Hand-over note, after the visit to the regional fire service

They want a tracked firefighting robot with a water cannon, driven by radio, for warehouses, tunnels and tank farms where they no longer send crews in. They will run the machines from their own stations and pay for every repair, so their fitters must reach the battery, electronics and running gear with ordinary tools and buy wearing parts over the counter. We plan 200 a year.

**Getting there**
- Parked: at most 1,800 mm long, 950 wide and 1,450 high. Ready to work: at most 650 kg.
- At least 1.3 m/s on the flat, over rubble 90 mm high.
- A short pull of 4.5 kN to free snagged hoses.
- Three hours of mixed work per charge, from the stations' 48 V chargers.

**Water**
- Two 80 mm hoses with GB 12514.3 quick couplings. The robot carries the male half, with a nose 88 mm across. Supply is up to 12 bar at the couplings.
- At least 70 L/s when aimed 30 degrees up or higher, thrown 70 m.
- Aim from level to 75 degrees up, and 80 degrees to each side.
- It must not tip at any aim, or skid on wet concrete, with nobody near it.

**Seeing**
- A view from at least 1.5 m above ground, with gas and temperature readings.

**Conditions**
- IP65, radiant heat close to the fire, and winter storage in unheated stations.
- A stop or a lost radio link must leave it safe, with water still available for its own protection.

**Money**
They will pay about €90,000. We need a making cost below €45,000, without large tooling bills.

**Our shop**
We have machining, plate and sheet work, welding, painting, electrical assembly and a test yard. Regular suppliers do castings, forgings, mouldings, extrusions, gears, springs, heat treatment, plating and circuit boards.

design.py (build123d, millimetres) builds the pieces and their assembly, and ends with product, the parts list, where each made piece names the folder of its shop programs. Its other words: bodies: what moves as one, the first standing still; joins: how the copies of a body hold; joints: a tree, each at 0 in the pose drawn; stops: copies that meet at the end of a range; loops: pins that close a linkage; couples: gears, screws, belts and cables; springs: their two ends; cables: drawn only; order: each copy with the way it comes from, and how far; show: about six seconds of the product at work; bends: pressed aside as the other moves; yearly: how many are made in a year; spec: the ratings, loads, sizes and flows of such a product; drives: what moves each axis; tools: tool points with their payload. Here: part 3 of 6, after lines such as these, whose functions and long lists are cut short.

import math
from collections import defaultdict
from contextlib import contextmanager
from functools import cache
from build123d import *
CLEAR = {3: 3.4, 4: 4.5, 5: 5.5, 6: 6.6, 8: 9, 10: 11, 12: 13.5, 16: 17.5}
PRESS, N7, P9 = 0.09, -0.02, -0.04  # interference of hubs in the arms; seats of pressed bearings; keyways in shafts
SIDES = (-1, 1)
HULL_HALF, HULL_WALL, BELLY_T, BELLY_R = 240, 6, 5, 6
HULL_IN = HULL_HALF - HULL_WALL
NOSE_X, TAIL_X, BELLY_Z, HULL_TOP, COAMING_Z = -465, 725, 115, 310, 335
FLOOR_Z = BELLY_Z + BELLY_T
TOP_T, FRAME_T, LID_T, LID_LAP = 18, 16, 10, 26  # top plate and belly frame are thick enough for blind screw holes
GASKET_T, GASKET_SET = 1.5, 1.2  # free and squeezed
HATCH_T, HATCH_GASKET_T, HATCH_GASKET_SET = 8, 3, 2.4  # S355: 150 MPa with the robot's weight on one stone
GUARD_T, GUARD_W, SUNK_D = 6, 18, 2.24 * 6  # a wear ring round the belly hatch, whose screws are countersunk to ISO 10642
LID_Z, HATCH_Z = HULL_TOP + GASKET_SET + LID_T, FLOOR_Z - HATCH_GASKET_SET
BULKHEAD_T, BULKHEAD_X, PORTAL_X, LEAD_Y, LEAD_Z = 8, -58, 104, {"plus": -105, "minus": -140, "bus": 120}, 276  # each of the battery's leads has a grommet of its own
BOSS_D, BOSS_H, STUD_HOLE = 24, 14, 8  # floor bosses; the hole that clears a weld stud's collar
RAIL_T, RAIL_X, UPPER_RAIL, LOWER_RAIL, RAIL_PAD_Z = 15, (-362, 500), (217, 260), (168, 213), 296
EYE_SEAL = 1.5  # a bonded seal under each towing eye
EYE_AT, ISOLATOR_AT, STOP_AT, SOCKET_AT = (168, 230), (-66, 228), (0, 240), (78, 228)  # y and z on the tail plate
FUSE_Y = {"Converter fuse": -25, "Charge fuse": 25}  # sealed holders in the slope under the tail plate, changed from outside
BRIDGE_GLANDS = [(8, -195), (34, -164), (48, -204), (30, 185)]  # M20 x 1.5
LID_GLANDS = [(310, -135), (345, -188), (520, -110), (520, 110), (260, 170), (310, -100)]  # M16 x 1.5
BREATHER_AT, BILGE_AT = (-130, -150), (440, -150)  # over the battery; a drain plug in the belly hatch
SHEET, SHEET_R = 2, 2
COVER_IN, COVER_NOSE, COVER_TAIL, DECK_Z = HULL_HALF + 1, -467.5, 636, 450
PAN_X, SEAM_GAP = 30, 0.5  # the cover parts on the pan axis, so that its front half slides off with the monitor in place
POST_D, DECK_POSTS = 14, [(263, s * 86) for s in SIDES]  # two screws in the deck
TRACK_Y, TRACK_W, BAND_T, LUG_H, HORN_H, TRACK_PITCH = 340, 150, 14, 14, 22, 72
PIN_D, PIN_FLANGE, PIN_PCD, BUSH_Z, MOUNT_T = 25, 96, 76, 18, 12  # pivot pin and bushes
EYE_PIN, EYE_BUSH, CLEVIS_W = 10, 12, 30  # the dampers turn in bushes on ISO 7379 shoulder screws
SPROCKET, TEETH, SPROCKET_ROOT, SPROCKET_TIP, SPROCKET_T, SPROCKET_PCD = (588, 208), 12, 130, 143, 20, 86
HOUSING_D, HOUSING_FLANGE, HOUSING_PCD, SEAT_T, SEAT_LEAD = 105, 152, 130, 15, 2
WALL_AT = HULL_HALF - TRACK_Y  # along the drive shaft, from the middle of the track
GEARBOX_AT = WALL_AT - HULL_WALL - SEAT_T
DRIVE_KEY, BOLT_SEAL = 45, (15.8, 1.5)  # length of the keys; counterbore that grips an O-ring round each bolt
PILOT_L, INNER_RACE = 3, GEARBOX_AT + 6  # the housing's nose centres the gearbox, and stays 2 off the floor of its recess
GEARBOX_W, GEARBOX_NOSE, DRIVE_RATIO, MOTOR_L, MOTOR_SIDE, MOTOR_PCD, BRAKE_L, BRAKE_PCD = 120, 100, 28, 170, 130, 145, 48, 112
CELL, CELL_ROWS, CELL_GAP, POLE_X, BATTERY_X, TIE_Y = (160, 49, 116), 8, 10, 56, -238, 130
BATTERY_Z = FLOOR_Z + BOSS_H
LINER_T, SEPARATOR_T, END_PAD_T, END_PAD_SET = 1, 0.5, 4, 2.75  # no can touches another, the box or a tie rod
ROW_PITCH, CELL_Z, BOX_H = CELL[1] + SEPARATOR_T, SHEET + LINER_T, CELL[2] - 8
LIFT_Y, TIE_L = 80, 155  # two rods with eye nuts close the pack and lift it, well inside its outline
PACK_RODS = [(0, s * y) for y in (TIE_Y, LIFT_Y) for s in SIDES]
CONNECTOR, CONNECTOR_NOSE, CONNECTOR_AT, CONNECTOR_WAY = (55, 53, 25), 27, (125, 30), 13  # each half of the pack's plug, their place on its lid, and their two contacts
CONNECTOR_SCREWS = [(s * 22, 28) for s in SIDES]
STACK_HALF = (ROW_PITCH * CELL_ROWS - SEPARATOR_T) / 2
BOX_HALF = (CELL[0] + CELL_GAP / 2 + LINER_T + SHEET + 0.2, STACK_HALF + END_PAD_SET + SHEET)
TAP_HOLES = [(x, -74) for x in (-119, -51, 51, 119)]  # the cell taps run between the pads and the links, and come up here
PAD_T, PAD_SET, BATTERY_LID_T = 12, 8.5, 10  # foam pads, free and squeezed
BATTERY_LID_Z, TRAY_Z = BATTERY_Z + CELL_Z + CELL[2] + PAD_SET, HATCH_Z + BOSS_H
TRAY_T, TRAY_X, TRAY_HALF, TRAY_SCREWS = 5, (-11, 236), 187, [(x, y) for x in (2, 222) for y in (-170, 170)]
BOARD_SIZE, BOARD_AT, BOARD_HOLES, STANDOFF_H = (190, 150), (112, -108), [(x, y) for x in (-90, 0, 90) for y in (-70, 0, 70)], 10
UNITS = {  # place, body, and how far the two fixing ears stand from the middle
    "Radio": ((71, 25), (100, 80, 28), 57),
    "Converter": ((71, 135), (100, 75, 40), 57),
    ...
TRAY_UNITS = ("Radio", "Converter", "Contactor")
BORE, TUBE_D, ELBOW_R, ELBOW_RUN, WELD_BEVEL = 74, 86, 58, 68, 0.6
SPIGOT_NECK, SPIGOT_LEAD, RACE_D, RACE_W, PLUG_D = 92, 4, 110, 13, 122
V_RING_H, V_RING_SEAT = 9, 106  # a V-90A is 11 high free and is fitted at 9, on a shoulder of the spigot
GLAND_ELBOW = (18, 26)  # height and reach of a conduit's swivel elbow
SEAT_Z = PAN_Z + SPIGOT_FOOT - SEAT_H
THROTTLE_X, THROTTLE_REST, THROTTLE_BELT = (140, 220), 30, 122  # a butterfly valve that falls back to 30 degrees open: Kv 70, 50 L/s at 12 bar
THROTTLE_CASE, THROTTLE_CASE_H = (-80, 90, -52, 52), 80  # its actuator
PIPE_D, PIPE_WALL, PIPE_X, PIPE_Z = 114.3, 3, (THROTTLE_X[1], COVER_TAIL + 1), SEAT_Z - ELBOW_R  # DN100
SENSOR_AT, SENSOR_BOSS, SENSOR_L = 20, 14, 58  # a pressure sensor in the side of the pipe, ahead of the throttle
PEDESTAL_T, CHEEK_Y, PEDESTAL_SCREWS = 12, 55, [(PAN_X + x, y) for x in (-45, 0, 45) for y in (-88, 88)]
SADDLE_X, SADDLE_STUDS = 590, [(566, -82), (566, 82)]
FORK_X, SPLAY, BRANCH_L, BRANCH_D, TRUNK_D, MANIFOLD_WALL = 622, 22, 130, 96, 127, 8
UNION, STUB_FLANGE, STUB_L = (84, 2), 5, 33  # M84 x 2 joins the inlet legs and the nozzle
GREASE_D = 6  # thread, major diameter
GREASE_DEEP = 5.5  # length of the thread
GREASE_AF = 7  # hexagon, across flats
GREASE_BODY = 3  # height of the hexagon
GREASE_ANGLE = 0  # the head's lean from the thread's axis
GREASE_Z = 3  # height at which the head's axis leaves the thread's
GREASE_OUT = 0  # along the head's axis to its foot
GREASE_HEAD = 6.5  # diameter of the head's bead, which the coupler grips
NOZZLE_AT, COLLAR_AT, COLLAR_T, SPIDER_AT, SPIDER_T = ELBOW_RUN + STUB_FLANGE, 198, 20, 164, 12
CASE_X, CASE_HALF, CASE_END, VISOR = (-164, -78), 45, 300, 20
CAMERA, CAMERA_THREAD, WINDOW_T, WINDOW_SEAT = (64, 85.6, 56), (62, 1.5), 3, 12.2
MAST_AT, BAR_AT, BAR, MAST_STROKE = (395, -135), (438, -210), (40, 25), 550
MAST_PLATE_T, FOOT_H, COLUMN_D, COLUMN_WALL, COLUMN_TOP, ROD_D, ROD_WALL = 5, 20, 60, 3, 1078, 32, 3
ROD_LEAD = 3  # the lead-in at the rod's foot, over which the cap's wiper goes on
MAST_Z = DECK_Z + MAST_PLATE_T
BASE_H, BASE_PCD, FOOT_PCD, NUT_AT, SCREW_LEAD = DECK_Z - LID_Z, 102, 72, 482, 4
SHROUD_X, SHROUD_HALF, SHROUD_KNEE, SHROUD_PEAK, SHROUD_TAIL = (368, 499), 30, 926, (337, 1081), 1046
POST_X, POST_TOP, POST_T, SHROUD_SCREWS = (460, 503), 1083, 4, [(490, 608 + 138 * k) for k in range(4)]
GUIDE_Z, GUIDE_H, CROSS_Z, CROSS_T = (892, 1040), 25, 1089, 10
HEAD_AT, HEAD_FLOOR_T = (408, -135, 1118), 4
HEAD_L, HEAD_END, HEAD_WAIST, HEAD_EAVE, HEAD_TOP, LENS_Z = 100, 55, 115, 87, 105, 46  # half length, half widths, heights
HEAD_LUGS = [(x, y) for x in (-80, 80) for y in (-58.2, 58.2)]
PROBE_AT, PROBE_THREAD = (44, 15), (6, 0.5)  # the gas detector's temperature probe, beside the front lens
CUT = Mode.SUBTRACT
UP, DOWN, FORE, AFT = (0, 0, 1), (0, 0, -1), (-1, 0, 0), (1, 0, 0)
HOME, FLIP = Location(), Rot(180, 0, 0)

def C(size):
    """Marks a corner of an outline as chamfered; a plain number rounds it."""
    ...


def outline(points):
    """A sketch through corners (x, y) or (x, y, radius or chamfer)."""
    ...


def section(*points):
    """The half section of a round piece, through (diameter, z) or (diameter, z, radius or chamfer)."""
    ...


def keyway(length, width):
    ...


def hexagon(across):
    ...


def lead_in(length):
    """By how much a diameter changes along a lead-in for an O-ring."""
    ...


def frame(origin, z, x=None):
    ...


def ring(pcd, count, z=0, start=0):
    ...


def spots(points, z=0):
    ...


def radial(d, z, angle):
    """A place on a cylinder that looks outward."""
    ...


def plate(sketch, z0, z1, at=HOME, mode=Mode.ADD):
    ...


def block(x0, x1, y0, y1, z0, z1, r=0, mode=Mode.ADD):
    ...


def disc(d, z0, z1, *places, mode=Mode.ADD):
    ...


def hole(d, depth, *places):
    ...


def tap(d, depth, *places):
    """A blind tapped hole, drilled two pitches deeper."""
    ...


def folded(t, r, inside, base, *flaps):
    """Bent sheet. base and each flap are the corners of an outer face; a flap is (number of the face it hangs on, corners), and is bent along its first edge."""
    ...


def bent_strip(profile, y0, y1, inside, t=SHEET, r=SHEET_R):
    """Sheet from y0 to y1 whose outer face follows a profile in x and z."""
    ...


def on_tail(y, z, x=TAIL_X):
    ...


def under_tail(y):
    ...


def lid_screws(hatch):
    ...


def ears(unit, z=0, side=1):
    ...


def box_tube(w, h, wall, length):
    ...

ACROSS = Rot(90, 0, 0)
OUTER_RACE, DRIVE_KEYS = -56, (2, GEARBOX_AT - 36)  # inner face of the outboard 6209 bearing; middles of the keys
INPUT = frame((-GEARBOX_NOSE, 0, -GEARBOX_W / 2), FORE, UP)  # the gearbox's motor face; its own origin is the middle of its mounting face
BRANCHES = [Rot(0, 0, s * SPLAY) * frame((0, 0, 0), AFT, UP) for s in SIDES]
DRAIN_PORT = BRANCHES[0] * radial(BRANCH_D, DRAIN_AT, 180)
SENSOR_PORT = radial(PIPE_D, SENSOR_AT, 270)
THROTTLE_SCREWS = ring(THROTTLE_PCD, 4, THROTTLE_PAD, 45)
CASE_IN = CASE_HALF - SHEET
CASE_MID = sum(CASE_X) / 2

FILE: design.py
def make_camera_front():
    (x0, x1), half = CASE_X, CASE_IN
    with BuildPart() as front:
        add(bent_strip([(x0 + SHEET + 0.2, CASE_END), (x1, CASE_END), (x1, COLLAR_AT + COLLAR_T + 0.5)], -half, half, (CASE_MID, COLLAR_AT)))
        for s in SIDES:
            plate(outline([(x0, s * (half - 5)), (x0 + 7, s * (half + 2)), (x0, s * (half + 2))]), CASE_END - SHEET, CASE_END, mode=CUT)  # clears the bends of the case
        hole(CAMERA_THREAD[0] + 0.5, SHEET, Pos(CASE_MID, 0, CASE_END))
    return front.part


def make_visor():
    """y runs along the jet, z up from the middle of the lens."""
    top, eave = (CASE_X[1] - CASE_X[0]) / 2, CASE_IN - 1
    with BuildPart() as visor:
        add(bent_strip([(-eave, top - 16), (-20, top), (20, top), (eave, top - 16)], 0, VISOR, (0, 0)))
    return visor.part


def make_camera():
    """Its shoulder lies on z = 0, behind the wall; its threaded nose looks along +z."""
    h, w, deep = CAMERA
    with BuildPart() as body:
        plate(outline([(-h / 2, -w / 2, 4), (h / 2, -w / 2, 4), (h / 2, w / 2, 4), (-h / 2, w / 2, 4)]), -deep, 0)
        for s in SIDES:
            block(-h, h, *sorted((s * (w / 2 - 3), s * w)), -3, 0, mode=CUT)
        disc(CAMERA_THREAD[0], 0, 10)
        hole(44, 3, Pos(0, 0, 10))
        disc(26, 7, 9)  # lens
        hole(4, 10, *[frame((x, s * w / 2, -22), (0, s, 0)) for x in (-7, 7) for s in SIDES])
    return body.part


def make_bezel():
    d = CAMERA_THREAD[0]
    with BuildPart() as bezel:
        revolve(section((d, 0), (78, 0), (78, 15, C(2)), (54, 15), (50, WINDOW_SEAT), (d + 1, WINDOW_SEAT), (d + 1, 7), (d, 7)), Axis.Z)
    return bezel.part


def make_window():
    with BuildPart() as glass:
        disc(60, 0, WINDOW_T)
    return glass.part


def make_window_seal():
    with BuildPart() as seal:
        round_tube(61, 5, -1.5, 0)
    return seal.part


# ---------------------------------------------------------------- mast


def make_mast_base():
    web = BASE_H - 16
    with BuildPart() as base:
        revolve(section((64, 0), (118, 0), (118, 8, C(1)), (84, 8), (84, BASE_H, C(1)), (46, BASE_H), (46, web + 6), (25.1, web + 6), (25.1, web), (64, web)), Axis.Z)
        hole(STUD_HOLE, 8, *ring(BASE_PCD, 4, 8, 45))
        hole(CLEAR[4], 6, *ring(32, 4, web + 6, 45))
        tap(6, 12, *ring(FOOT_PCD, 4, BASE_H, 45))
        hole(12, 14, radial(84, 22, 180))  # the motor's lead
    return base.part


def make_lift_motor():
    with BuildPart() as motor:
        revolve(section((0, -108), (41.8, -108, 1.5), (41.8, -41.5), (42, -41.5), (42, 0, C(0.4)), (25, 0), (25, 2.5), (8.2, 2.5), (8.2, -8), (0, -8)), Axis.Z)
        hole(4, 8, *ring(32, 4, 0, 45))
    return motor.part


def make_lift_motor_shaft():
    with BuildPart() as shaft:
        disc(8, -7.9, 22)
        block(3, 5, -4, 4, 6, 22, mode=CUT)
    return shaft.part


LIFT_MOTOR_Z = DECK_Z - 16


def make_lead_screw():
    z = LIFT_MOTOR_Z
    with BuildPart() as screw:
        revolve(section((0, z + 8), (12, z + 8, C(0.5)), (12, MAST_Z + 8), (16, MAST_Z + 8), (16, COLUMN_TOP - 6, C(2)), (0, COLUMN_TOP - 6)), Axis.Z)
        disc(8.05, z + 8, z + 23, mode=CUT)
        block(3.03, 5, -3, 3, z + 9, z + 23)  # the bore is a D
    return screw.part


def make_lead_nut():
    z, d = NUT_AT, ROD_D - 2 * ROD_WALL - 0.2
    with BuildPart() as nut:
        revolve(section((16.1, z), (COLUMN_D - 2 * COLUMN_WALL - 0.5, z, C(1)), (COLUMN_D - 2 * COLUMN_WALL - 0.5, z + 12, C(1)), (d, z + 12), (d, z + 37, C(1)), (16.1, z + 37)), Axis.Z)
        hole(3, 6, *[radial(d, z + 22, a) for a in (0, 180)])
    return nut.part


def make_mast_plate():
    with BuildPart() as sole:
        block(308, 514, -241, -90, 0, MAST_PLATE_T, 4)
        hole(22, MAST_PLATE_T, Pos(*MAST_AT, MAST_PLATE_T))
        hole(CLEAR[6], MAST_PLATE_T, *[Pos(*MAST_AT) * p for p in ring(FOOT_PCD, 4, MAST_PLATE_T, 45)])
        block(378, BAR_AT[0] + 24, BAR_AT[1] - 16, BAR_AT[1] + 16, 0, MAST_PLATE_T, 4, CUT)
    return sole.part


def make_mast_foot():
    with BuildPart() as foot:
        block(-83, 42, -42, 42, 0, FOOT_H, 3)
        hole(COLUMN_D + 0.3, 6, Pos(0, 0, FOOT_H))
        hole(22, FOOT_H, Pos(0, 0, FOOT_H))
        hole(28 + N7, 8, FLIP)  # seat for a 6001 bearing
        hole(CLEAR[6], FOOT_H, *ring(FOOT_PCD, 4, FOOT_H, 45))
    return foot.part


COLUMN_Z, ROD_Z, BAR_Z = MAST_Z + FOOT_H - 6, NUT_AT + 12, LID_Z + 14


def round_tube(d, wall, z0, z1):
    disc(d, z0, z1)
    disc(d - 2 * wall, z0, z1, mode=CUT)


def make_column():
    with BuildPart() as column:
        round_tube(COLUMN_D, COLUMN_WALL, COLUMN_Z, COLUMN_TOP)
        hole(CLEAR[4], 5, *[radial(COLUMN_D, COLUMN_TOP - 8, a) for a in (0, 180)])
    return column.part


def make_column_cap():
    d, bore, skirt = COLUMN_D - 2 * COLUMN_WALL - 0.3, ROD_D + 0.3, ROD_Z + MAST_STROKE - COLUMN_TOP  # the skirt stops the nut
    with BuildPart() as cap:
        revolve(section((bore, -16, C(0.8)), (42, -16), (42, skirt), (d, skirt, C(1)), (d, 0), (COLUMN_D + 2, 0), (COLUMN_D + 2, 7, C(1)), (bore, 7, C(0.5)), (bore, 3.6), (36.4, 3.6), (36.4, 0.4), (bore, 0.4)), Axis.Z)  # groove for the wiper
        hole(4, 12, *[radial(d, -8, a) for a in (0, 180)])
    return cap.part


def make_lift_rod():
    bore, top = ROD_D - 2 * ROD_WALL, HEAD_AT[2]
    with BuildPart() as rod:
        revolve(section((bore, ROD_Z), (ROD_D - lead_in(ROD_LEAD), ROD_Z, 0.5), (ROD_D, ROD_Z + ROD_LEAD, 5), (ROD_D, top), (bore, top)), Axis.Z)
        hole(CLEAR[3], 5, *[radial(ROD_D, NUT_AT + 22, a) for a in (0, 180)])
    return rod.part


def make_guide_bar():
    return box_tube(*BAR, 2, HEAD_AT[2] - BAR_Z)


def make_cross_plate():
    (x, y), (bx, by) = MAST_AT, BAR_AT
    with BuildPart() as cross:
        plate(outline([(x - 27, y + 27, 12), (x - 27, by - 24, 4), (bx + 32, by - 24, 4), (bx + 32, by + 24, 8), (x + 27, y + 27, 12)]), 0, CROSS_T)
        hole(ROD_D + 0.4, CROSS_T, Pos(x, y, CROSS_T))
        block(bx - BAR[0] / 2 - 0.2, bx + BAR[0] / 2 + 0.2, by - BAR[1] / 2 - 0.2, by + BAR[1] / 2 + 0.2, 0, CROSS_T, 3, CUT)
        hole(14, CROSS_T, Pos(*HEAD_LEAD, CROSS_T))
    return cross.part


HEAD_LEAD = (392, BAR_AT[1] + 1)
GUIDE_SCREWS = [(BAR_AT[1] + y, z + GUIDE_H / 2) for z in GUIDE_Z for y in (-12, 12)]


def on_shroud(x, z, s, half=SHROUD_HALF):
    return frame((x, BAR_AT[1] + s * half, z), (0, s, 0))


def make_mast_post():
    (x0, x1), y, half = POST_X, BAR_AT[1], SHROUD_HALF - SHEET
    legs = [(0, [(x1, y + s * half, MAST_Z), (x1, y + s * half, POST_TOP), (x0, y + s * half, POST_TOP), (x0, y + s * half, MAST_Z)]) for s in SIDES]
    with BuildPart() as post:
        add(folded(POST_T, POST_T, (480, y, 800), [(x1, y - half, MAST_Z), (x1, y + half, MAST_Z), (x1, y + half, POST_TOP), (x1, y - half, POST_TOP)], *legs))
        hole(4, POST_T, *[on_shroud(x, z, s, half) for x, z in SHROUD_SCREWS for s in SIDES])
        hole(CLEAR[5], POST_T, *[on_tail(y, z, x1) for y, z in GUIDE_SCREWS])
    return post.part


def make_guide_block():
    x1, w, h = POST_X[1] - POST_T - BAR_AT[0], BAR[0] / 2 + 0.25, BAR[1] / 2 + 0.25
    with BuildPart() as guide:
        plate(outline([(-30, -23, 5), (x1, -23, 5), (x1, 23, 5), (-30, 23, 5)]), 0, GUIDE_H)
        block(-w, w, -h, h, 0, GUIDE_H, 3.2, CUT)
        tap(5, 16, *[on_tail(y, GUIDE_H / 2, x1) for y in (-12, 12)])
    return guide.part


def make_shroud_side():
    x0, x1 = SHROUD_X
    with BuildPart() as side:
        plate(outline([(x0, MAST_Z), (x1, MAST_Z), (x1, SHROUD_TAIL), SHROUD_PEAK, (x0, SHROUD_KNEE, SHEET_R)]), 0, SHEET)
        hole(CLEAR[4], SHEET, *spots(SHROUD_SCREWS, SHEET))
    return side.part


def make_shroud_front():
    half = SHROUD_HALF - SHEET
    with BuildPart() as front:
        add(bent_strip([(SHROUD_X[0] + SHEET, MAST_Z), (SHROUD_X[0] + SHEET, SHROUD_KNEE), (SHROUD_PEAK[0] + SHEET + 0.2, SHROUD_PEAK[1] - 1)], -half, half, (0, 900)))
    return front.part


HEAD_PLAN = [(-HEAD_L, -HEAD_END), (0, -HEAD_WAIST), (HEAD_L, -HEAD_END), (HEAD_L, HEAD_END), (0, HEAD_WAIST), (-HEAD_L, HEAD_END)]
GABLE = (HEAD_L / 2, (HEAD_END + HEAD_WAIST) / 2)


def make_head_floor():
    with BuildPart() as floor:
        plate(outline([(x, y, 4) for x, y in HEAD_PLAN]), 0, HEAD_FLOOR_T)
        hole(CLEAR[5], HEAD_FLOOR_T, *spots(HEAD_LUGS, HEAD_FLOOR_T))
        hole(4, HEAD_FLOOR_T, *spots([(0, y) for y in (-72, 72)], HEAD_FLOOR_T))
        hole(9, HEAD_FLOOR_T, Pos(HEAD_LEAD[0] - HEAD_AT[0], HEAD_LEAD[1] - HEAD_AT[1], HEAD_FLOOR_T))
    return floor.part


def make_head_wall(probe=False):
    """One end of the head with its two perforated flanks."""
    z0, eave, peak = HEAD_FLOOR_T, HEAD_EAVE - 2.2, HEAD_TOP - 2.4
    toe = (1.1, HEAD_WAIST - 1.1 * (HEAD_WAIST - HEAD_END) / HEAD_L)
    flanks = [(0, [(HEAD_L, s * HEAD_END, z0), (HEAD_L, s * HEAD_END, eave), (GABLE[0], s * GABLE[1], peak), (toe[0], s * toe[1], eave), (toe[0], s * toe[1], z0)]) for s in SIDES]
    with BuildPart() as wall:
        add(folded(SHEET, SHEET_R, (0, 0, 40), [(HEAD_L, -HEAD_END, z0), (HEAD_L, HEAD_END, z0), (HEAD_L, HEAD_END, eave), (HEAD_L, -HEAD_END, eave)], *flanks))
        hole(CAMERA_THREAD[0] + 0.5, SHEET, on_tail(0, LENS_Z, HEAD_L))
        if probe:
            hole(PROBE_THREAD[0], SHEET, on_tail(*PROBE_AT, HEAD_L))
        for s in SIDES:
            panel = frame((GABLE[0], s * GABLE[1], 46), (HEAD_WAIST - HEAD_END, s * HEAD_L, 0), UP)
            hole(4, SHEET, *[panel * Pos(7.5 * i, 7.5 * j) for i in range(-3, 4) for j in range(-5, 6)])
    return wall.part


def make_front_head_wall():
    return make_head_wall(probe=True)


def make_head_roof():
    (x, y), top, eave, gap = GABLE, HEAD_TOP, HEAD_EAVE, 1.5
    ends = [(0, [(s * x, gap - y, top), (s * x, y - gap, top), (s * HEAD_L, HEAD_END, eave), (s * HEAD_L, -HEAD_END, eave)]) for s in SIDES]
    flanks = [(0, [(gap - x, s * y, top), (x - gap, s * y, top), (0, s * HEAD_WAIST, eave)]) for s in SIDES]
    with BuildPart() as roof:
        add(folded(SHEET, SHEET_R, (0, 0, 0), [(-x, -y, top), (x, -y, top), (x, y, top), (-x, y, top)], *ends, *flanks))
    return roof.part


def make_head_lug():
    with BuildPart() as lug:
        revolve(section((5, 0), (11, 0), (11, 10, C(0.5)), (5, 10)), Axis.Z)
    return lug.part


# ---------------------------------------------------------------- battery and electrics


def make_battery_box():
    (x, y), high, gap = BOX_HALF, BOX_H, SHEET + 0.5
    ends = [(0, [(s * x, gap - y, 0), (s * x, y - gap, 0), (s * x, y - gap, high), (s * x, gap - y, high)]) for s in SIDES]
    sides = [(0, [(-x, s * y, 0), (x, s * y, 0), (x, s * y, high), (-x, s * y, high)]) for s in SIDES]
    with BuildPart() as box:
        add(folded(SHEET, SHEET_R, (0, 0, 50), [(-x, -y, 0), (x, -y, 0), (x, y, 0), (-x, y, 0)], *ends, *sides))
        hole(CLEAR[6], SHEET, *spots(PACK_RODS, SHEET))
    return box.part


def make_battery_liner():
    x = BOX_HALF[0] - SHEET
    with BuildPart() as liner:
        add(bent_strip([(-x, BOX_H + 6), (-x, SHEET), (x, SHEET), (x, BOX_H + 6)], -STACK_HALF, STACK_HALF, (0, 50), LINER_T, LINER_T))
        hole(CLEAR[6], LINER_T, *spots(PACK_RODS, CELL_Z))
    return liner.part


def make_battery_spine():
    """Stands between the two columns of cells, sleeves the tie rods, and is the lid's stop. y is up."""
    with BuildPart() as spine:
        block(-STACK_HALF, STACK_HALF, 0, CELL[2], -CELL_GAP / 2, CELL_GAP / 2, 2)
        block(-TIE_Y - 15, TIE_Y + 15, CELL[2] / 2, CELL[2] + PAD_SET, -CELL_GAP / 2, CELL_GAP / 2, 2)
        hole(CLEAR[6], CELL[2] + PAD_SET, *[Pos(y, 0) * ACROSS for _, y in PACK_RODS])
    return spine.part


def make_cell_separator():
    with BuildPart() as sheet:
        block(-CELL[0] / 2, CELL[0] / 2, 0, CELL[2], -SEPARATOR_T / 2, SEPARATOR_T / 2, 3)
    return sheet.part


def make_end_pad():
    with BuildPart() as pad:
        block(-CELL[0] - 3, CELL[0] + 3, 2, BOX_H, 0, END_PAD_T, 5)
    return pad.part


def make_cell():
    x, y, z = CELL[0] / 2, CELL[1] / 2, CELL[2]
    with BuildPart() as cell:
        block(-x, x, -y, y, 0, z, 3)
        chamfer(cell.edges().group_by(Axis.Z)[0], 2)
        disc(20, z, z + 4, *spots([(-POLE_X, 0), (POLE_X, 0)]))
    return cell.part


def make_cell_link():
    with BuildPart() as link:
        block(-13, 13, -ROW_PITCH / 2 - 15, ROW_PITCH / 2 + 15, 0, 2, 5)
        hole(4, 2, *spots([(0, s * ROW_PITCH / 2) for s in SIDES], 2))
    return link.part


def make_battery_pad():
    with BuildPart() as pad:
        block(-25, 25, 2 - STACK_HALF, STACK_HALF - 2, 0, PAD_T, 5)
    return pad.part


def make_battery_lid():
    x, y = BOX_HALF[0] - 2, BOX_HALF[1] - SHEET - 1
    with BuildPart() as lid:
        block(-x, x, -y, y, 0, BATTERY_LID_T, 6)
        hole(CLEAR[6], BATTERY_LID_T, *spots(PACK_RODS, BATTERY_LID_T))
        hole(4, BATTERY_LID_T, *[Pos(-BATTERY_X, 0) * p for unit in ("Battery manager", "Fuse") for p in ears(unit, BATTERY_LID_T)])
        hole(4, BATTERY_LID_T, *[Pos(*CONNECTOR_AT) * Rot(0, 0, turn) * p for turn in (0, 180) for p in spots(CONNECTOR_SCREWS, BATTERY_LID_T)])
        hole(28, BATTERY_LID_T, *spots([(s * BATTERY_POLE[0], BATTERY_POLE[1]) for s in SIDES], BATTERY_LID_T))
        hole(12, BATTERY_LID_T, *spots(TAP_HOLES, BATTERY_LID_T))
    return lid.part


CELL_X = (CELL[0] + CELL_GAP) / 2
CELL_Y = [ROW_PITCH * (k - (CELL_ROWS - 1) / 2) for k in range(CELL_ROWS)]
BATTERY_POLE = (CELL_X - POLE_X, CELL_Y[-1])


def make_battery_connector():
    """One of two like halves, which meet on y = 0; the contacts lie deep in their noses, where no finger reaches."""
    (w, length, high), nose = CONNECTOR, CONNECTOR_NOSE / 2
    with BuildPart() as half:
        block(-w / 2, w / 2, nose, nose + length, 0, high, 2)
        block(-w / 2 + 2, w / 2 - 2, -nose, nose, 0, high / 2)
        hole(11, 20, *[frame((s * CONNECTOR_WAY, nose + length, high / 2), (0, 1, 0)) for s in SIDES])
        hole(CLEAR[4], high, *spots(CONNECTOR_SCREWS, high))
    return half.part


def make_tray():
    with BuildPart() as tray:
        block(*TRAY_X, -TRAY_HALF, TRAY_HALF, 0, TRAY_T, 6)
        hole(CLEAR[6], TRAY_T, *spots(TRAY_SCREWS, TRAY_T))
        hole(4, TRAY_T, *[p for unit in TRAY_UNITS for p in ears(unit, TRAY_T)])
        hole(3, TRAY_T, *[Pos(*BOARD_AT) * p for p in spots(BOARD_HOLES, TRAY_T)])
    return tray.part


def make_control_board():
    with BuildPart() as board:
        block(-BOARD_SIZE[0] / 2, BOARD_SIZE[0] / 2, -BOARD_SIZE[1] / 2, BOARD_SIZE[1] / 2, 0, 1.6)
        hole(3.2, 1.6, *spots(BOARD_HOLES, 1.6))
    return board.part


def make_unit(name, fins=0, ear_hole=CLEAR[4]):
    """A bought electrical unit: a case with two fixing ears and its terminals on top."""
    _, (x, y, z), reach = UNITS[name]
    fixings = [(s * reach, 0) if reach else (0, s * 72) for s in SIDES]
    with BuildPart() as unit:
        block(-x / 2, x / 2, -y / 2, y / 2, 0, z - 6, 4)
        block(fixings[0][0] - 7, fixings[1][0] + 7, fixings[0][1] - 7, fixings[1][1] + 7, 0, 3, 3)
        disc(12, z - 6, z, *spots([(s * (x / 2 - 12), 0) for s in SIDES]))
        for k in range(fins):
            block(-x / 2 + 24, x / 2 - 24, -y / 2 + y * (k + 0.5) / fins - 1.5, -y / 2 + y * (k + 0.5) / fins + 1.5, z - 6, z)
        hole(ear_hole, 3, *spots(fixings, 3))
    return unit.part


# ---------------------------------------------------------------- bought fittings; each seats on z = 0 with its thread toward -z


def make_fitting(profile, hexagon_across=0, hexagon_high=0):
    with BuildPart() as fitting:
        revolve(section(*profile), Axis.Z)
        if hexagon_across:
            plate(hexagon(hexagon_across), 0, hexagon_high)
            if bore := min(p[0] for p in profile):
                disc(bore, 0, hexagon_high, mode=CUT)
    return fitting.part


def make_gland(d):
    return make_fitting([(d - 7, -7), (d, -7, C(0.5)), (d, 8), (d + 3, 8), (d + 3, 24, 4), (d - 7, 24)], d + 4, 6)


GLAND_WAYS = {16: ring(5.6, 3), 20: ring(7.6, 4)}


def make_multiple_gland(d):
    """Its rubber insert has a hole for each 4 mm lead."""
    with BuildPart() as gland:
        add(make_gland(d))
        disc(d - 4, -7, 24, mode=CUT)
        disc(d - 4, 10, 22)
        disc(4, 10, 22, *GLAND_WAYS[d], mode=CUT)
    return gland.part


def make_elbow_gland():
    """Its conduit leaves toward +x."""
    high, reach = GLAND_ELBOW
    outlet = frame((0, 0, high), AFT)
    with BuildPart() as gland:
        revolve(section((0, -7), (16, -7, C(0.5)), (16, 6), (19, 6), (19, high + 11, 4), (0, high + 11)), Axis.Z)
        plate(hexagon(20), 0, 6)
        disc(17, 0, reach, outlet)
        disc(23, reach - 12, reach, outlet)
        disc(9, -7, high + 5, mode=CUT)
        disc(8.5, 0, reach, outlet, mode=CUT)
    return gland.part


def make_fuse_holder():
    return make_fitting([(0, -50), (25, -50, C(1)), (25, 0), (32, 0), (32, 5), (28, 5), (28, 16, 2), (0, 16)])


def make_breather():
    return make_fitting([(0, -10), (20, -10, C(0.5)), (20, 6), (30, 6), (30, 16, 2), (0, 16)], 27, 6)


def make_pressure_sensor():
    return make_fitting([(0, -10), (12, -10, C(0.8)), (12, 8), (22, 8), (22, 48, C(1)), (12, 48), (12, SENSOR_L), (0, SENSOR_L)], 24, 8)


def make_headlamp():
    return make_fitting([(0, -45), (40, -45, C(1)), (40, 0), (50, 0), (50, 5, C(1.5)), (40, 5), (40, 2), (0, 2)])


def make_lamp_lens():
    return make_fitting([(0, 2), (40, 2), (40, 4), (24, 7, 20), (0, 7)])


def make_drive_camera():
    return make_fitting([(0, -40), (25, -40, C(1)), (25, 0), (30, 0), (30, 20, C(1)), (22, 20), (20, 16), (0, 16)], 34, 9)


def make_ranger():
    return make_fitting([(0, -40), (18, -40, C(1)), (18, 0), (20, 0), (20, 14, C(2)), (8, 14), (8, 12), (0, 12)], 24, 5)


def make_heat_probe():
    return make_fitting([(0, -SHEET), (PROBE_THREAD[0], -SHEET), (PROBE_THREAD[0], 5), (11, 5), (11, 12, C(1)), (6, 12), (6, 10), (0, 10)], 14, 5)


def make_stop_button():
    return make_fitting([(0, -47), (22, -47, C(1)), (22, 0), (30, 0), (30, 11, C(1)), (20, 11), (20, 18), (40, 20), (40, 32, 6), (0, 32)])


def make_charging_socket():
    return make_fitting([(0, -40), (40, -40, C(1)), (40, 0), (60, 0), (60, 8, C(1)), (52, 8), (52, 14), (58, 14), (58, 44, C(3)), (14, 44), (14, 50, 2), (0, 50)])


def make_isolator():
    with BuildPart() as switch:
        disc(40, -48, 0)
        block(-36, 36, -31, 31, 0, 30, 5)
        disc(34, 30, 34)
        block(-28, 20, -6, 6, 34, 46, 4)
    return switch.part


def make_eye_bolt():
    with BuildPart() as eye:
        revolve(section((0, -27), (16, -27, C(1)), (16, 0), (35, 0), (35, 5), (22, 12), (0, 12)), Axis.Z)
        with Locations(Pos(0, 0, 31) * ACROSS):
            Torus(24.5, 7, rotation=(0, 0, 90))
    return eye.part


BEACON_AXIS = frame((0, 0, 40), AFT)


def make_eye_nut():
    with BuildPart() as eye:
        revolve(section((0, 0), (20, 0), (20, 3), (14, 8.5), (0, 8.5)), Axis.Z)
        with Locations(Pos(0, 0, 18) * ACROSS):
            Torus(14, 4, rotation=(0, 0, 90))
        disc(6, 0, 10, mode=CUT)
    return eye.part


def make_beacon():
    with BuildPart() as body:
        disc(16, -16, 0)
        disc(36, 0, 6)
        disc(20, 6, 20)
        disc(48, -38, 38, BEACON_AXIS)
    return body.part


def make_beacon_dome():
    return make_fitting([(0, 38), (50, 38), (50, 48), (42, 48), (42, 66, 10), (0, 66)])

def aerial(*tip):
    with BuildPart() as rod:
        revolve(section((0, -LID_T), (16, -LID_T, C(1)), (16, 0), (21, 0), (21, 86), (18, 86), (18, 158), (20, 158), (20, 172), (12, 176), *tip), Axis.Z)
        plate(hexagon(24), 78, 86)
    return rod.part


def make_rod_aerial():
    return aerial((12, 230), (7, 236), (7, 290), (12, 292), (12, 332, 3), (0, 332))


def make_whip_aerial():
    coils = [p for z in (290, 510) for p in ((4, z), (11, z + 3), (11, z + 45), (4, z + 48))]
    return aerial((12, 240), (4, 250), *coils, (3, 960), (5, 960), (5, 970, 2), (0, 970))


def make_grommet(d, wall, bore, lip):
    return make_fitting([(bore, -wall - 2), ((d + lip) / 2, -wall - 2, C(1)), ((d + lip) / 2, -wall), (d, -wall), (d, 0), (lip, 0), (lip, 2.5, 1), (bore, 2.5, 1)])


# ---------------------------------------------------------------- standard parts


def shank(d, length):
    return [(0, -length), (d, -length, C(min(0.6, 0.12 * d))), (d, 0)]


def make_cap_screw(d, length):
    head, key = {3: (5.5, 2.5), 4: (7, 3), 5: (8.5, 4), 6: (10, 5), 8: (13, 6), 10: (16, 8)}[d]
    with BuildPart() as screw:
        revolve(section(*shank(d, length), (head, 0), (head, d, C(0.09 * d)), (0, d)), Axis.Z)
        plate(hexagon(key), 0.45 * d, d, mode=CUT)
    return screw.part


def make_button_screw(d, length):
    head, high, key = {4: (7.6, 2.2, 2.5), 5: (9.5, 2.75, 3), 6: (10.5, 3.3, 4), 8: (14, 4.4, 5)}[d]
    with BuildPart() as screw:
        revolve(section(*shank(d, length), (head, 0), (head, 0.15 * high), (0.9 * head, 0.4 * high), (1.25 * key, high), (0, high)), Axis.Z)
        plate(hexagon(key), 0.4 * high, high, mode=CUT)
    return screw.part


ACROSS_FLATS = {6: 10, 8: 13, 10: 16, 12: 18, 16: 24, 18: 24, 25: 32, 22: 29, 40: 46}


def make_hex_bolt(d, length):
    with BuildPart() as bolt:
        revolve(section(*shank(d, length), (0, 0)), Axis.Z)
        plate(hexagon(ACROSS_FLATS[d]), 0, {8: 5.3, 10: 6.4, 12: 7.5}[d])
    return bolt.part


def make_shoulder_screw(length):
    d = EYE_PIN - 0.02
    with BuildPart() as screw:
        revolve(section((0, -length - 13), (8, -length - 13, C(0.6)), (8, -length - 2.8), (6.25, -length - 2.8), (6.25, -length), (d, -length), (d, 0), (16, 0), (16, 7, C(0.7)), (0, 7)), Axis.Z)
        plate(hexagon(5), 3, 7, mode=CUT)
    return screw.part


def make_set_screw(d, length):
    with BuildPart() as screw:
        revolve(section(*shank(d, length), (0, 0)), Axis.Z)
        plate(hexagon(d / 2), -0.4 * length, 0, mode=CUT)
    return screw.part


def make_dog_screw():
    with BuildPart() as screw:
        revolve(section((0, -10), (4, -10, C(0.2)), (4, -7), (6, -7, C(0.5)), (6, 0), (0, 0)), Axis.Z)
        plate(hexagon(3), -3.5, 0, mode=CUT)
    return screw.part


def make_sunk_screw(length):
    with BuildPart() as screw:
        revolve(section(*shank(6, length)[:2], (6, 3 - SUNK_D / 2), (SUNK_D, 0), (0, 0)), Axis.Z)
        plate(hexagon(4), -2.5, 0, mode=CUT)
    return screw.part


def make_threaded_rod(d, length):
    return make_fitting([*shank(d, length), (0, 0)])


def make_nut(d, high, across=0):
    with BuildPart() as nut:
        plate(hexagon(across or ACROSS_FLATS[d]), 0, high)
        disc(d, 0, high, mode=CUT)
    return nut.part


def make_flange_nut():
    return make_fitting([(6, 0), (14.2, 0), (14.2, 1.1), (9.6, 2.2), (9.6, 9.1, 1), (6, 9.1)], 10, 6)


def make_weld_stud():
    return make_fitting([(0, 0), (7.5, 0), (7.5, 1), (6, 1), (6, 20, C(0.5)), (0, 20)])


def make_flat_ring(bore, outside, z0, z1):
    return make_fitting([(bore, z0), (outside, z0), (outside, z1), (bore, z1)])


def make_standoff():
    with BuildPart() as post:
        plate(hexagon(5.5), 0, STANDOFF_H)
        disc(3, -4.5, 0)
        hole(3, 7, Pos(0, 0, STANDOFF_H))
    return post.part


def make_inner_ring(d, outside, w):
    return make_fitting([(d, 0, C(0.3)), (d + 0.32 * (outside - d), 0), (d + 0.32 * (outside - d), w), (d, w, C(0.3))])


def make_outer_ring(d, outside, w):
    seal, lip = d + 0.32 * (outside - d) + 0.1, outside - 0.3 * (outside - d)
    return make_fitting([(seal, 0.5), (lip, 0.5), (lip, 0), (outside, 0, C(0.3)), (outside, w, C(0.3)), (lip, w), (lip, w - 0.5), (seal, w - 0.5)])


def make_bush():
    return make_fitting([(PIN_D, -16.5), (32, -16.5, C(0.5)), (32, 0), (39, 0), (39, 3.5), (PIN_D, 3.5, C(0.5))])


def make_shaft_seal(d, outside, w):
    """Its back lies on z = 0."""
    wall = (outside - d) / 4
    return make_fitting([(d, 0), (outside, 0), (outside, w, C(0.5)), (outside - wall, w), (outside - wall, 0.4 * w), (d + wall, 0.4 * w), (d + wall, w - 1), (d, w - 1)])


def make_v_ring():
    """As it sits: stretched over the neck, and with its lip bent down by 2."""
    d, high = SPIGOT_NECK, V_RING_H
    return make_fitting([(d - 2, 0, C(3)), (d + 12, 0), (d + 12, 4.5), (d + 6, 5.8), (d + 18, high - 0.8), (d + 17, high + 0.2), (d, 6.8), (d - 2, 6.8)])


def make_o_ring(bore, cord):
    with BuildPart() as seal:
        Torus((bore + cord) / 2, cord / 2)
    return seal.part


def make_circlip(groove, outside, t):
    with BuildPart() as clip:
        round_tube(outside, (outside - groove) / 2, 0, t)
        block(-groove / 16, groove / 16, -outside, 0, 0, t, mode=CUT)
    return clip.part


def make_grease_nipple():
    lean = math.radians(GREASE_ANGLE)
    along = (math.sin(lean), 0, math.cos(lean))
    with BuildPart() as nipple:
        Cylinder(GREASE_D / 2, GREASE_DEEP, align=(Align.CENTER, Align.CENTER, Align.MAX))
        chamfer(nipple.edges().group_by(Axis.Z)[0], 0.6)
        with BuildSketch():
            RegularPolygon(GREASE_AF / 2, 6, major_radius=False, rotation=30)  # a flat faces +x
        extrude(amount=GREASE_BODY)
        with BuildSketch(Plane(origin=(0, 0, GREASE_Z), x_dir=(along[2], 0, -along[0]), z_dir=(0, -1, 0))):  # half the head
            f = GREASE_OUT
            Polygon((0, 0), (3, 0), (3, f), (2.45, f + 1.4), (2.45, f + 2.8), (GREASE_HEAD / 2, f + 3.8), (GREASE_HEAD / 2, f + 4.9), (1.6, f + 7.5), (0, f + 7.5), align=None)
        revolve(axis=Axis((0, 0, GREASE_Z), along))
        with Locations(Plane(origin=(0, 0, GREASE_Z), x_dir=(along[2], 0, -along[0]), z_dir=along).offset(GREASE_OUT + 7.5)):
            Cylinder(1, 1, mode=Mode.SUBTRACT)
            with Locations((0, 0, -0.9)):
                Sphere(0.9)  # the ball that closes it
        with Locations((0, 0, -GREASE_DEEP)):
            Cylinder(1.25, GREASE_DEEP + GREASE_Z, align=(Align.CENTER, Align.CENTER, Align.MIN), mode=Mode.SUBTRACT)
    return nipple.part


def make_key(w, h, length):
    with BuildPart() as key:
        plate(keyway(length, w), 0, h)  # as it sits, pressed into its keyway
    return key.part


# ---------------------------------------------------------------- layout: where each copy stands, what it moves with, and how it goes in
# Screws, studs and plain nuts are set with thread locker, pipe threads with sealant. Each panel device brings its own gasket
# Bearings, bushes and shaft seals are drawn at their nominal sizes: the interference of a pressed one is in its maker's tolerance
# O-rings and grommets are stretched or squeezed into place, which the order calls opened

PLACES, BODIES, BENCHES = defaultdict(list), defaultdict(list), [[]]
JOINS, JOINTS, STOPS, LOOPS, COUPLES, SPRINGS, BENDS, DRIVES = ([] for _ in range(8))
HULL, HAND = "hull", {-1: "left", 1: "right"}
ABOVE, PORT = (0, 0, 1500), (0, 1, 0)


def xyz(vector):
    return [round(c, 3) for c in vector]


def point(place, *local):
    return xyz((place * Pos(*local or (0, 0, 0))).position)


def along(place, travel=1, local=UP):
    return xyz((place * Pos(Vector(local) * travel)).position - place.position)


def stand(piece, body, place):
    PLACES[piece].append(place)
    BODIES[body].append(f"{piece}-{len(PLACES[piece])}")
    return BODIES[body][-1]


def step(names, *moves, **words):
    """One step of the assembly; the moves lead from the copies' place outward."""
    way = {"path": [xyz(m) for m in moves]} if len(moves) > 1 else {"from": xyz(Vector(moves[0]).normalized()), "travel": round(Vector(moves[0]).length)} if moves else {}
    BENCHES[-1].append({"put": list(names), **way, **words})


def put(piece, body, place, *moves, **joins):
    """A number for a move is a travel along the place's own z."""
    name = stand(piece, body, place)
    step([name], *[along(place, m) if isinstance(m, int) else m for m in moves])
    for kind, others in joins.items():
        JOINS.extend([name, other, kind] for other in ([others] if isinstance(others, str) else others))
    return name


def put_all(piece, body, places, travel=60):
    """Copies that go in along their own z; those that come the same way share a step."""
    names, ways = [stand(piece, body, p) for p in places], defaultdict(list)
    for name, place in zip(names, places):
        ways[tuple(along(place, travel))].append(name)
    for move, batch in ways.items():
        step(batch, move)
    return names


def put_unit(place, *parts, moves=()):
    """The parts of one bought unit, each (piece, body) or (piece, body, place)."""
    names = [stand(p[0], p[1], p[2] if len(p) > 2 else place) for p in parts]
    step(names, *[along(place, m) if isinstance(m, int) else m for m in moves])
    return names


@contextmanager
def aside(name, *moves, **words):
    """What is put inside is built on a bench and then goes in as one."""
    BENCHES.append([])
    yield
    BENCHES[0].append({"group": name, "steps": BENCHES.pop()})
    step(["@" + name], *moves, **words)


def joint(name, kind, on, place, *limits, **words):
    JOINTS.append({"name": name, "type": kind, "on": on, "moves": name, "at": point(place), "axis": along(place), **({"range": list(limits)} if limits else {}), **words})


def put_bearing(size, shaft, housing, place, travel, **seats):
    inner, outer = put_unit(place, (f"Bearing {size} inner", shaft), (f"Bearing {size} outer", housing), moves=[travel])
    JOINS.extend([inner if ring_name == "inner" else outer, seat, "press"] for ring_name, seat in seats.items())
    return inner, outer


def up(place, z):
    return place * Pos(0, 0, z)


def outboard(s, x, z):
    """In the middle of a track, with z outward."""
    return Pos(x, s * TRACK_Y, z) * Rot(-90 * s, 0, 0)


def upright(s, x=0, z=0, y=TRACK_Y):
    """For a piece drawn in side view that is the same on both faces."""
    return Pos(x, s * y, z) * ACROSS


def against(s, y, t):
    """For a plate drawn in side view that lies from y outward."""
    return upright(s, y=y + t * (s > 0))


def crosswise(x):
    return frame((x, 0, 0), AFT, PORT)


def weld_on(base, piece, places, travel=60):
    JOINS.extend([name, base, "weld"] for name in put_all(piece, HULL, places, travel))


def weld_hull():
    belly = put("Belly", HULL, HOME)
    battery = [(BATTERY_X, s * TIE_Y) for s in SIDES] + [(BATTERY_X + a * 130, b * 160) for a in SIDES for b in SIDES]
    weld_on(belly, "Floor boss", spots(battery, FLOOR_Z), 400)
    rim = put("Belly frame", HULL, Pos(0, 0, FLOOR_Z), ABOVE, weld=belly)
    put("Hatch guard", HULL, Pos(0, 0, BELLY_Z), -100, weld=belly)
    walls = [put(piece, HULL, crosswise(x), ABOVE, weld=foot) for piece, x, foot in (("Bulkhead", BULKHEAD_X, belly), ("Portal", PORTAL_X, rim))]
    top = put("Top plate", HULL, Pos(0, 0, HULL_TOP), ABOVE, weld=[belly, *walls])
    for s in SIDES:
        with aside(f"{HAND[s]} hull side", (0, s * 200, 0)):
            side = put("Hull side", HULL, against(s, HULL_IN, HULL_WALL), weld=[belly, top, *walls])
            put("Drive seat", HULL, up(outboard(s, *SPROCKET), GEARBOX_AT), -100, weld=side)
            for rail in ("Upper rail", "Lower rail"):
                put(rail, HULL, against(s, HULL_HALF, RAIL_T), (0, s * 100, 0), weld=side)


def put_fitting(piece, nut, place, wall, *nut_moves):
    name = put(piece, HULL, place, 100)
    put(nut, HULL, up(place, -wall) * FLIP, *nut_moves or [60])
    return name


THROUGH_HATCH = ((-220, 0, 0), ABOVE)


def fit_tail():
    for s in SIDES:
        eye = on_tail(s * EYE_AT[0], EYE_AT[1])
        put_unit(eye, ("Bonded seal ring", HULL), ("Bonded seal lip", HULL), moves=[60])
        put_fitting("Towing eye", "Nut M16", up(eye, EYE_SEAL), EYE_SEAL + BELLY_T, *THROUGH_HATCH)
    for piece, nut, at in (("Isolator", "Panel nut M40", ISOLATOR_AT), ("Stop button", "Panel nut M22", STOP_AT), ("Charging socket", "Panel nut M40", SOCKET_AT)):
        put_fitting(piece, nut, on_tail(*at), BELLY_T, *THROUGH_HATCH)


def fit_fuses():
    """After the gear motors, which need this room on their way in."""
    for piece, y in FUSE_Y.items():
        put_fitting(piece, "Panel nut M25", under_tail(y), BELLY_T, 60, *THROUGH_HATCH)


def put_electric(piece, z, screw="Cap screw M4x8"):
    put(piece, HULL, Pos(*UNITS[piece][0], z), 100)
    put_all(screw, HULL, ears(piece, z + 3))


PACK_TOP = BATTERY_LID_Z + BATTERY_LID_T
PACK_PLUG = Pos(BATTERY_X, 0, PACK_TOP) * Pos(*CONNECTOR_AT)


def fit_battery():
    floor, top = Pos(BATTERY_X, 0, BATTERY_Z), CELL_Z + CELL[2]
    ties, lifts = ([floor * Pos(0, s * y) for s in SIDES] for y in (TIE_Y, LIFT_Y))
    lid = PACK_TOP - BATTERY_Z
    step([stand("Bulkhead grommet", HULL, on_tail(y, LEAD_Z, BULKHEAD_X + BULKHEAD_T)) for y in LEAD_Y.values()], in_place="opened")
    with aside("battery", ABOVE):
        box = put("Battery box", HULL, floor)
        put("Battery liner", HULL, floor, 200)
        for turn in (0, 180):
            put("End pad", HULL, floor * Rot(0, 0, turn) * Pos(0, BOX_HALF[1] - SHEET, CELL_Z) * ACROSS, (0, 0, 200), glue=box)  # self-adhesive
        put("Battery spine", HULL, up(floor, CELL_Z) * crosswise(0), (0, 0, 200))
        cells = {(s, k): put("Cell", HULL, floor * Pos(s * CELL_X, y, CELL_Z), 200) for s in SIDES for k, y in enumerate(CELL_Y)}
        step([stand("Cell separator", HULL, floor * Pos(s * CELL_X, y - ROW_PITCH / 2, CELL_Z) * ACROSS) for s in SIDES for y in CELL_Y[1:]], (0, 0, 200))
        for (s, k), cell in cells.items():
            if k:  # all in series: the links change from the inner poles to the outer ones row by row
                put("Cell link", HULL, floor * Pos(s * (CELL_X + POLE_X * (1 if k % 2 else -1)), CELL_Y[k] - ROW_PITCH / 2, top + 4), 50, weld=[cell, cells[s, k - 1]])
        put("Cell link", HULL, floor * Pos(0, CELL_Y[0], top + 4) * Rot(0, 0, 90), 50, weld=[cells[s, 0] for s in SIDES])
        put_all("Battery pad", HULL, [floor * Pos(s * CELL_X, 0, top) for s in SIDES], 200)
        with aside("battery lid", (0, 0, 200)):
            put("Battery lid", HULL, Pos(BATTERY_X, 0, BATTERY_LID_Z))
            for unit in ("Battery manager", "Fuse"):
                put_electric(unit, PACK_TOP, "Cap screw M4x12")
            put("Battery connector", HULL, PACK_PLUG, 100)
            put_all("Cap screw M4x35", HULL, [PACK_PLUG * p for p in spots(CONNECTOR_SCREWS, CONNECTOR[2])])
        put_all("Tie rod", HULL, [up(p, lid + 8.5) for p in lifts], 200)
        put_all("Lock nut M6", HULL, [p * FLIP for p in lifts])
        put_all("Eye nut", HULL, [up(p, lid) for p in lifts])
    put_all("Tie rod", HULL, [up(p, TIE_L - 10) for p in ties], 400)
    put_all("Lock nut M6", HULL, [up(p, lid) for p in ties], 100)


def plug_battery():
    """The free half is pushed home once its leads are bolted to the isolator, and screwed down so that it can't shake out."""
    put("Battery connector", HULL, up(PACK_PLUG, CONNECTOR[2]) * FLIP, (0, -CONNECTOR_NOSE - 3, 0), (0, 0, 100))
    put_all("Cap screw M4x35", HULL, [PACK_PLUG * Rot(0, 0, 180) * p for p in spots(CONNECTOR_SCREWS, CONNECTOR[2])])


def fit_electrics():
    """They stand on the belly hatch, which goes on last, when every lead hangs ready to be plugged in. With the isolator off, all of these are dead."""
    top = TRAY_Z + TRAY_T
    posts, feet = [Pos(*BOARD_AT) * p for p in spots(BOARD_HOLES, top)], [p for s in SIDES for p in ears("Traction controller", HATCH_Z, s)]
    with aside("belly hatch", (0, 0, -150)):
        hatch = put("Belly hatch", HULL, Pos(0, 0, HATCH_Z))
        weld_on(hatch, "Floor boss", spots(TRAY_SCREWS, HATCH_Z))
        weld_on(hatch, "Weld stud", feet)
        put("Drain plug", HULL, Pos(*BILGE_AT, HATCH_Z - 8) * FLIP, 30)
        put("Belly gasket", HULL, Pos(0, 0, HATCH_Z + HATCH_GASKET_T), 100)
        put("Tray", HULL, Pos(0, 0, TRAY_Z), 100)
        put_all("Cap screw M6x16", HULL, spots(TRAY_SCREWS, top))
        for unit in TRAY_UNITS:
            put_electric(unit, top)
        put_all("Standoff", HULL, posts)
        put("Control board", HULL, Pos(*BOARD_AT, top + STANDOFF_H), 100)
        put_all("Cap screw M3x6", HULL, [up(p, STANDOFF_H + 1.6) for p in posts])
        (x, y), _, _ = UNITS["Traction controller"]
        put_all("Traction controller", HULL, spots([(x, s * y) for s in SIDES], HATCH_Z), 100)  # bedded in thermal paste: the hatch is their heat sink
        put_all("Flange nut M6", HULL, [up(p, 3) for p in feet], 100)
    put_all("Countersunk screw M6x20", HULL, [p * FLIP for p in spots(lid_screws("belly"), HATCH_Z - HATCH_T)])


def fit_drive(s):
    drive, rotor, at = f"{HAND[s]} sprocket", f"{HAND[s]} rotor", outboard(s, *SPROCKET)
    case = up(at, GEARBOX_AT)
    shaft = case * INPUT
    face = shaft * Rot(0, 0, 90 + 90 * s)  # the terminal box is on top
    with aside(f"{HAND[s]} axle housing", along(at, 250)):
        housing = put("Drive housing", HULL, at)
        put("Shaft seal", HULL, up(at, -34), 50, press=housing)
        with aside(f"{HAND[s]} drive shaft", along(at, -250)):
            spindle = put("Drive shaft", drive, at)
            put_bearing(6209, drive, HULL, up(at, INNER_RACE), -120, inner=spindle, outer=housing)
            put_bearing(6209, drive, HULL, up(at, OUTER_RACE), 120, inner=spindle, outer=housing)
        put("Bore circlip 85", HULL, up(at, INNER_RACE - 3.15), -100, snap=housing)
        put("Drive key", drive, at * radial(30, DRIVE_KEYS[1], 0), 80, press=spindle)
        step([stand("O-ring 100x3", HULL, up(at, -113))], in_place="opened")
    put_all("O-ring 12x2", HULL, [case * p for p in ring(HOUSING_PCD, 6, BOLT_SEAL[1] / 2)], -60)
    with aside(f"{HAND[s]} gear motor", (0, -s * 72, 0), (0, 0, 7), (-70, 0, 0), ABOVE):  # it hangs on the shaft and the pilot while its bolts go in
        _, output, pinion = put_unit(case, ("Gearbox", HULL), ("Gearbox output", drive), ("Gearbox input", rotor, shaft))
        motor = put_unit(face, ("Traction motor", HULL), ("Traction rotor", rotor, shaft), moves=[100])
        put_all("Cap screw M8x25", HULL, [face * p for p in ring(MOTOR_PCD, 4, 12, 45)], 200)
        put_unit(up(face, MOTOR_L), ("Brake", HULL), ("Brake disc", rotor, up(shaft, MOTOR_L)), moves=[100])
        put_all("Cap screw M6x60", HULL, [face * p for p in ring(BRAKE_PCD, 3, MOTOR_L + BRAKE_L, 90)], 100)
        put("Encoder", HULL, up(face, MOTOR_L + BRAKE_L), 50)
        put_all("Cap screw M4x10", HULL, [face * p for p in ring(56, 2, MOTOR_L + BRAKE_L + 3)])
    put_all("Cap screw M10x50", HULL, [at * p for p in ring(HOUSING_PCD, 6, WALL_AT + 14)], 150)
    put("Drive key", drive, at * radial(30, DRIVE_KEYS[0], 0), 200, press=spindle)
    with aside(f"{HAND[s]} sprocket", along(at, 150)):
        put("Sprocket hub", drive, at)
        sprocket = put("Sprocket", drive, at, -60)
        put_all("Cap screw M8x30", drive, [at * p * FLIP for p in ring(SPROCKET_PCD, 6, -SPROCKET_T / 2, 35)])
    put("End washer", drive, up(at, 29), 80)
    put("Hex bolt M12x30", drive, up(at, 35), 80)
    joint(drive, "hinge", HULL, upright(s, *SPROCKET))
    joint(rotor, "hinge", HULL, shaft)
    COUPLES.append({"follows": rotor, "drive": drive, "ratio": s * DRIVE_RATIO, "between": [pinion, output], "unit": True})
    DRIVES.append({"joint": drive, "by": motor, "rated": 250, "peak": 500, "speed": 640, "brake": True})  # 3 kW, 9.5 N m at 3000 rpm, through 28 : 1
    return sprocket


BASE_STUDS = [Pos(*MAST_AT, LID_Z) * p for p in ring(BASE_PCD, 4, 0, 45)]


def close_hull():
    for hatch in ("front", "rear"):
        put(f"{hatch.title()} gasket", HULL, Pos(0, 0, HULL_TOP + GASKET_T), 100)
    put("Front lid", HULL, Pos(0, 0, LID_Z), 100)
    with aside("rear lid", (0, 0, 100)):
        weld_on(put("Rear lid", HULL, Pos(0, 0, LID_Z)), "Weld stud", BASE_STUDS + spots(SADDLE_STUDS + DECK_POSTS, LID_Z))
    put_all("Cap screw M8x20", HULL, spots(lid_screws("front") + lid_screws("rear"), LID_Z))
    put_all("Gland M20", HULL, spots(BRIDGE_GLANDS[:-1], HULL_TOP))
    put("Four-way gland", HULL, Pos(*BRIDGE_GLANDS[-1], HULL_TOP), 60)
    put("Breather", HULL, Pos(*BREATHER_AT, LID_Z), 60)
    put_all("Gland M16", HULL, spots(LID_GLANDS, LID_Z))


FORK_AT = Pos(FORK_X, 0, PIPE_Z)
LEGS = [FORK_AT * up(b, BRANCH_L + STUB_FLANGE) for b in BRANCHES]
SENSOR = on_tail(0, PIPE_Z, PIPE_X[0]) * up(SENSOR_PORT, SENSOR_BOSS)
THROTTLE = frame((sum(THROTTLE_X) / 2, 0, PIPE_Z), (0, -1, 0), AFT)


def fit_waterway():
    with aside("waterway", ABOVE):
        seat = put("Spigot seat", HULL, Pos(PAN_X, 0, SEAT_Z))
        elbow = put("Elbow", HULL, frame((PAN_X, 0, SEAT_Z), DOWN, PORT), 150, weld=seat)
        cheeks = [put("Pedestal cheek", HULL, upright(s, PAN_X, HULL_TOP + PEDESTAL_T, CHEEK_Y), (0, s * 100, 0), weld=seat) for s in SIDES]
        put("Pedestal base", HULL, Pos(0, 0, HULL_TOP), -100, weld=cheeks)
        cone = put("Reducer", HULL, on_tail(0, PIPE_Z, PAN_X + ELBOW_RUN), 100, weld=elbow)
        flap = THROTTLE * Rot(0, 0, THROTTLE_REST)
        valve, _ = put_unit(THROTTLE, ("Throttle valve", HULL), ("Throttle disc", "throttle", flap), moves=[(100, 0, 0)])
        JOINS.append([valve, cone, "weld"])
        pipe = put("Main pipe", HULL, on_tail(0, PIPE_Z, PIPE_X[0]), 100, weld=valve)
        put("Saddle", HULL, HOME, -100, weld=pipe)
        put("Sensor boss", HULL, up(SENSOR, -SENSOR_BOSS), 40, weld=pipe)
        fork = put("Manifold", HULL, FORK_AT, (100, 0, 0), weld=pipe)
        for leg in LEGS:
            put("Stub", HULL, up(leg, -STUB_FLANGE), 100, weld=fork)  # the jig holds its slots level
        put("Drain plug", HULL, FORK_AT * up(DRAIN_PORT, -0.4), 30)
        put("Pressure sensor", HULL, SENSOR, 40)
        actuator = put_unit(THROTTLE, ("Throttle actuator", HULL), ("Throttle hub", "throttle", flap), moves=[60])
        put_all("Cap screw M6x90", HULL, [THROTTLE * up(p, THROTTLE_CASE_H) for p in THROTTLE_SCREWS], 120)
    put_all("Cap screw M8x20", HULL, spots(PEDESTAL_SCREWS, HULL_TOP + PEDESTAL_T), 200)
    put_all("Flange nut M6", HULL, spots(SADDLE_STUDS, LID_Z + 3), 200)
    put_all("Deck post", HULL, spots(DECK_POSTS, LID_Z), 200)
    joint("throttle", "hinge", HULL, THROTTLE, 0, 90 - THROTTLE_REST)
    DRIVES.append({"joint": "throttle", "by": actuator, "rated": 40, "peak": 40, "speed": 20})  # the flow and the stem's friction ask 26 N m at most


def fit_mast_base():
    foot, motor = Pos(*MAST_AT, LID_Z), Pos(*MAST_AT, LIFT_MOTOR_Z)
    with aside("mast base", ABOVE):
        put("Mast base", HULL, foot)
        parts = put_unit(motor, ("Lift motor", HULL), ("Lift motor shaft", "lead screw"), moves=[-200])
        put_all("Cap screw M4x12", HULL, [motor * p for p in ring(32, 4, 6, 45)])
    put_all("Flange nut M6", HULL, [up(p, 8) for p in BASE_STUDS], 200)
    DRIVES.append({"joint": "mast", "by": parts, "rated": 400, "peak": 640, "speed": 28, "brake": True})  # 0.8 N m at 420 rpm on Tr16 x 4, peak at the bridge's 3.2 A; it has no brake, the screw locks itself


def weld_nuts(sheet, places):
    weld_on(sheet, "Weld nut M4", [up(p, -SHEET) * FLIP for p in places], 20)
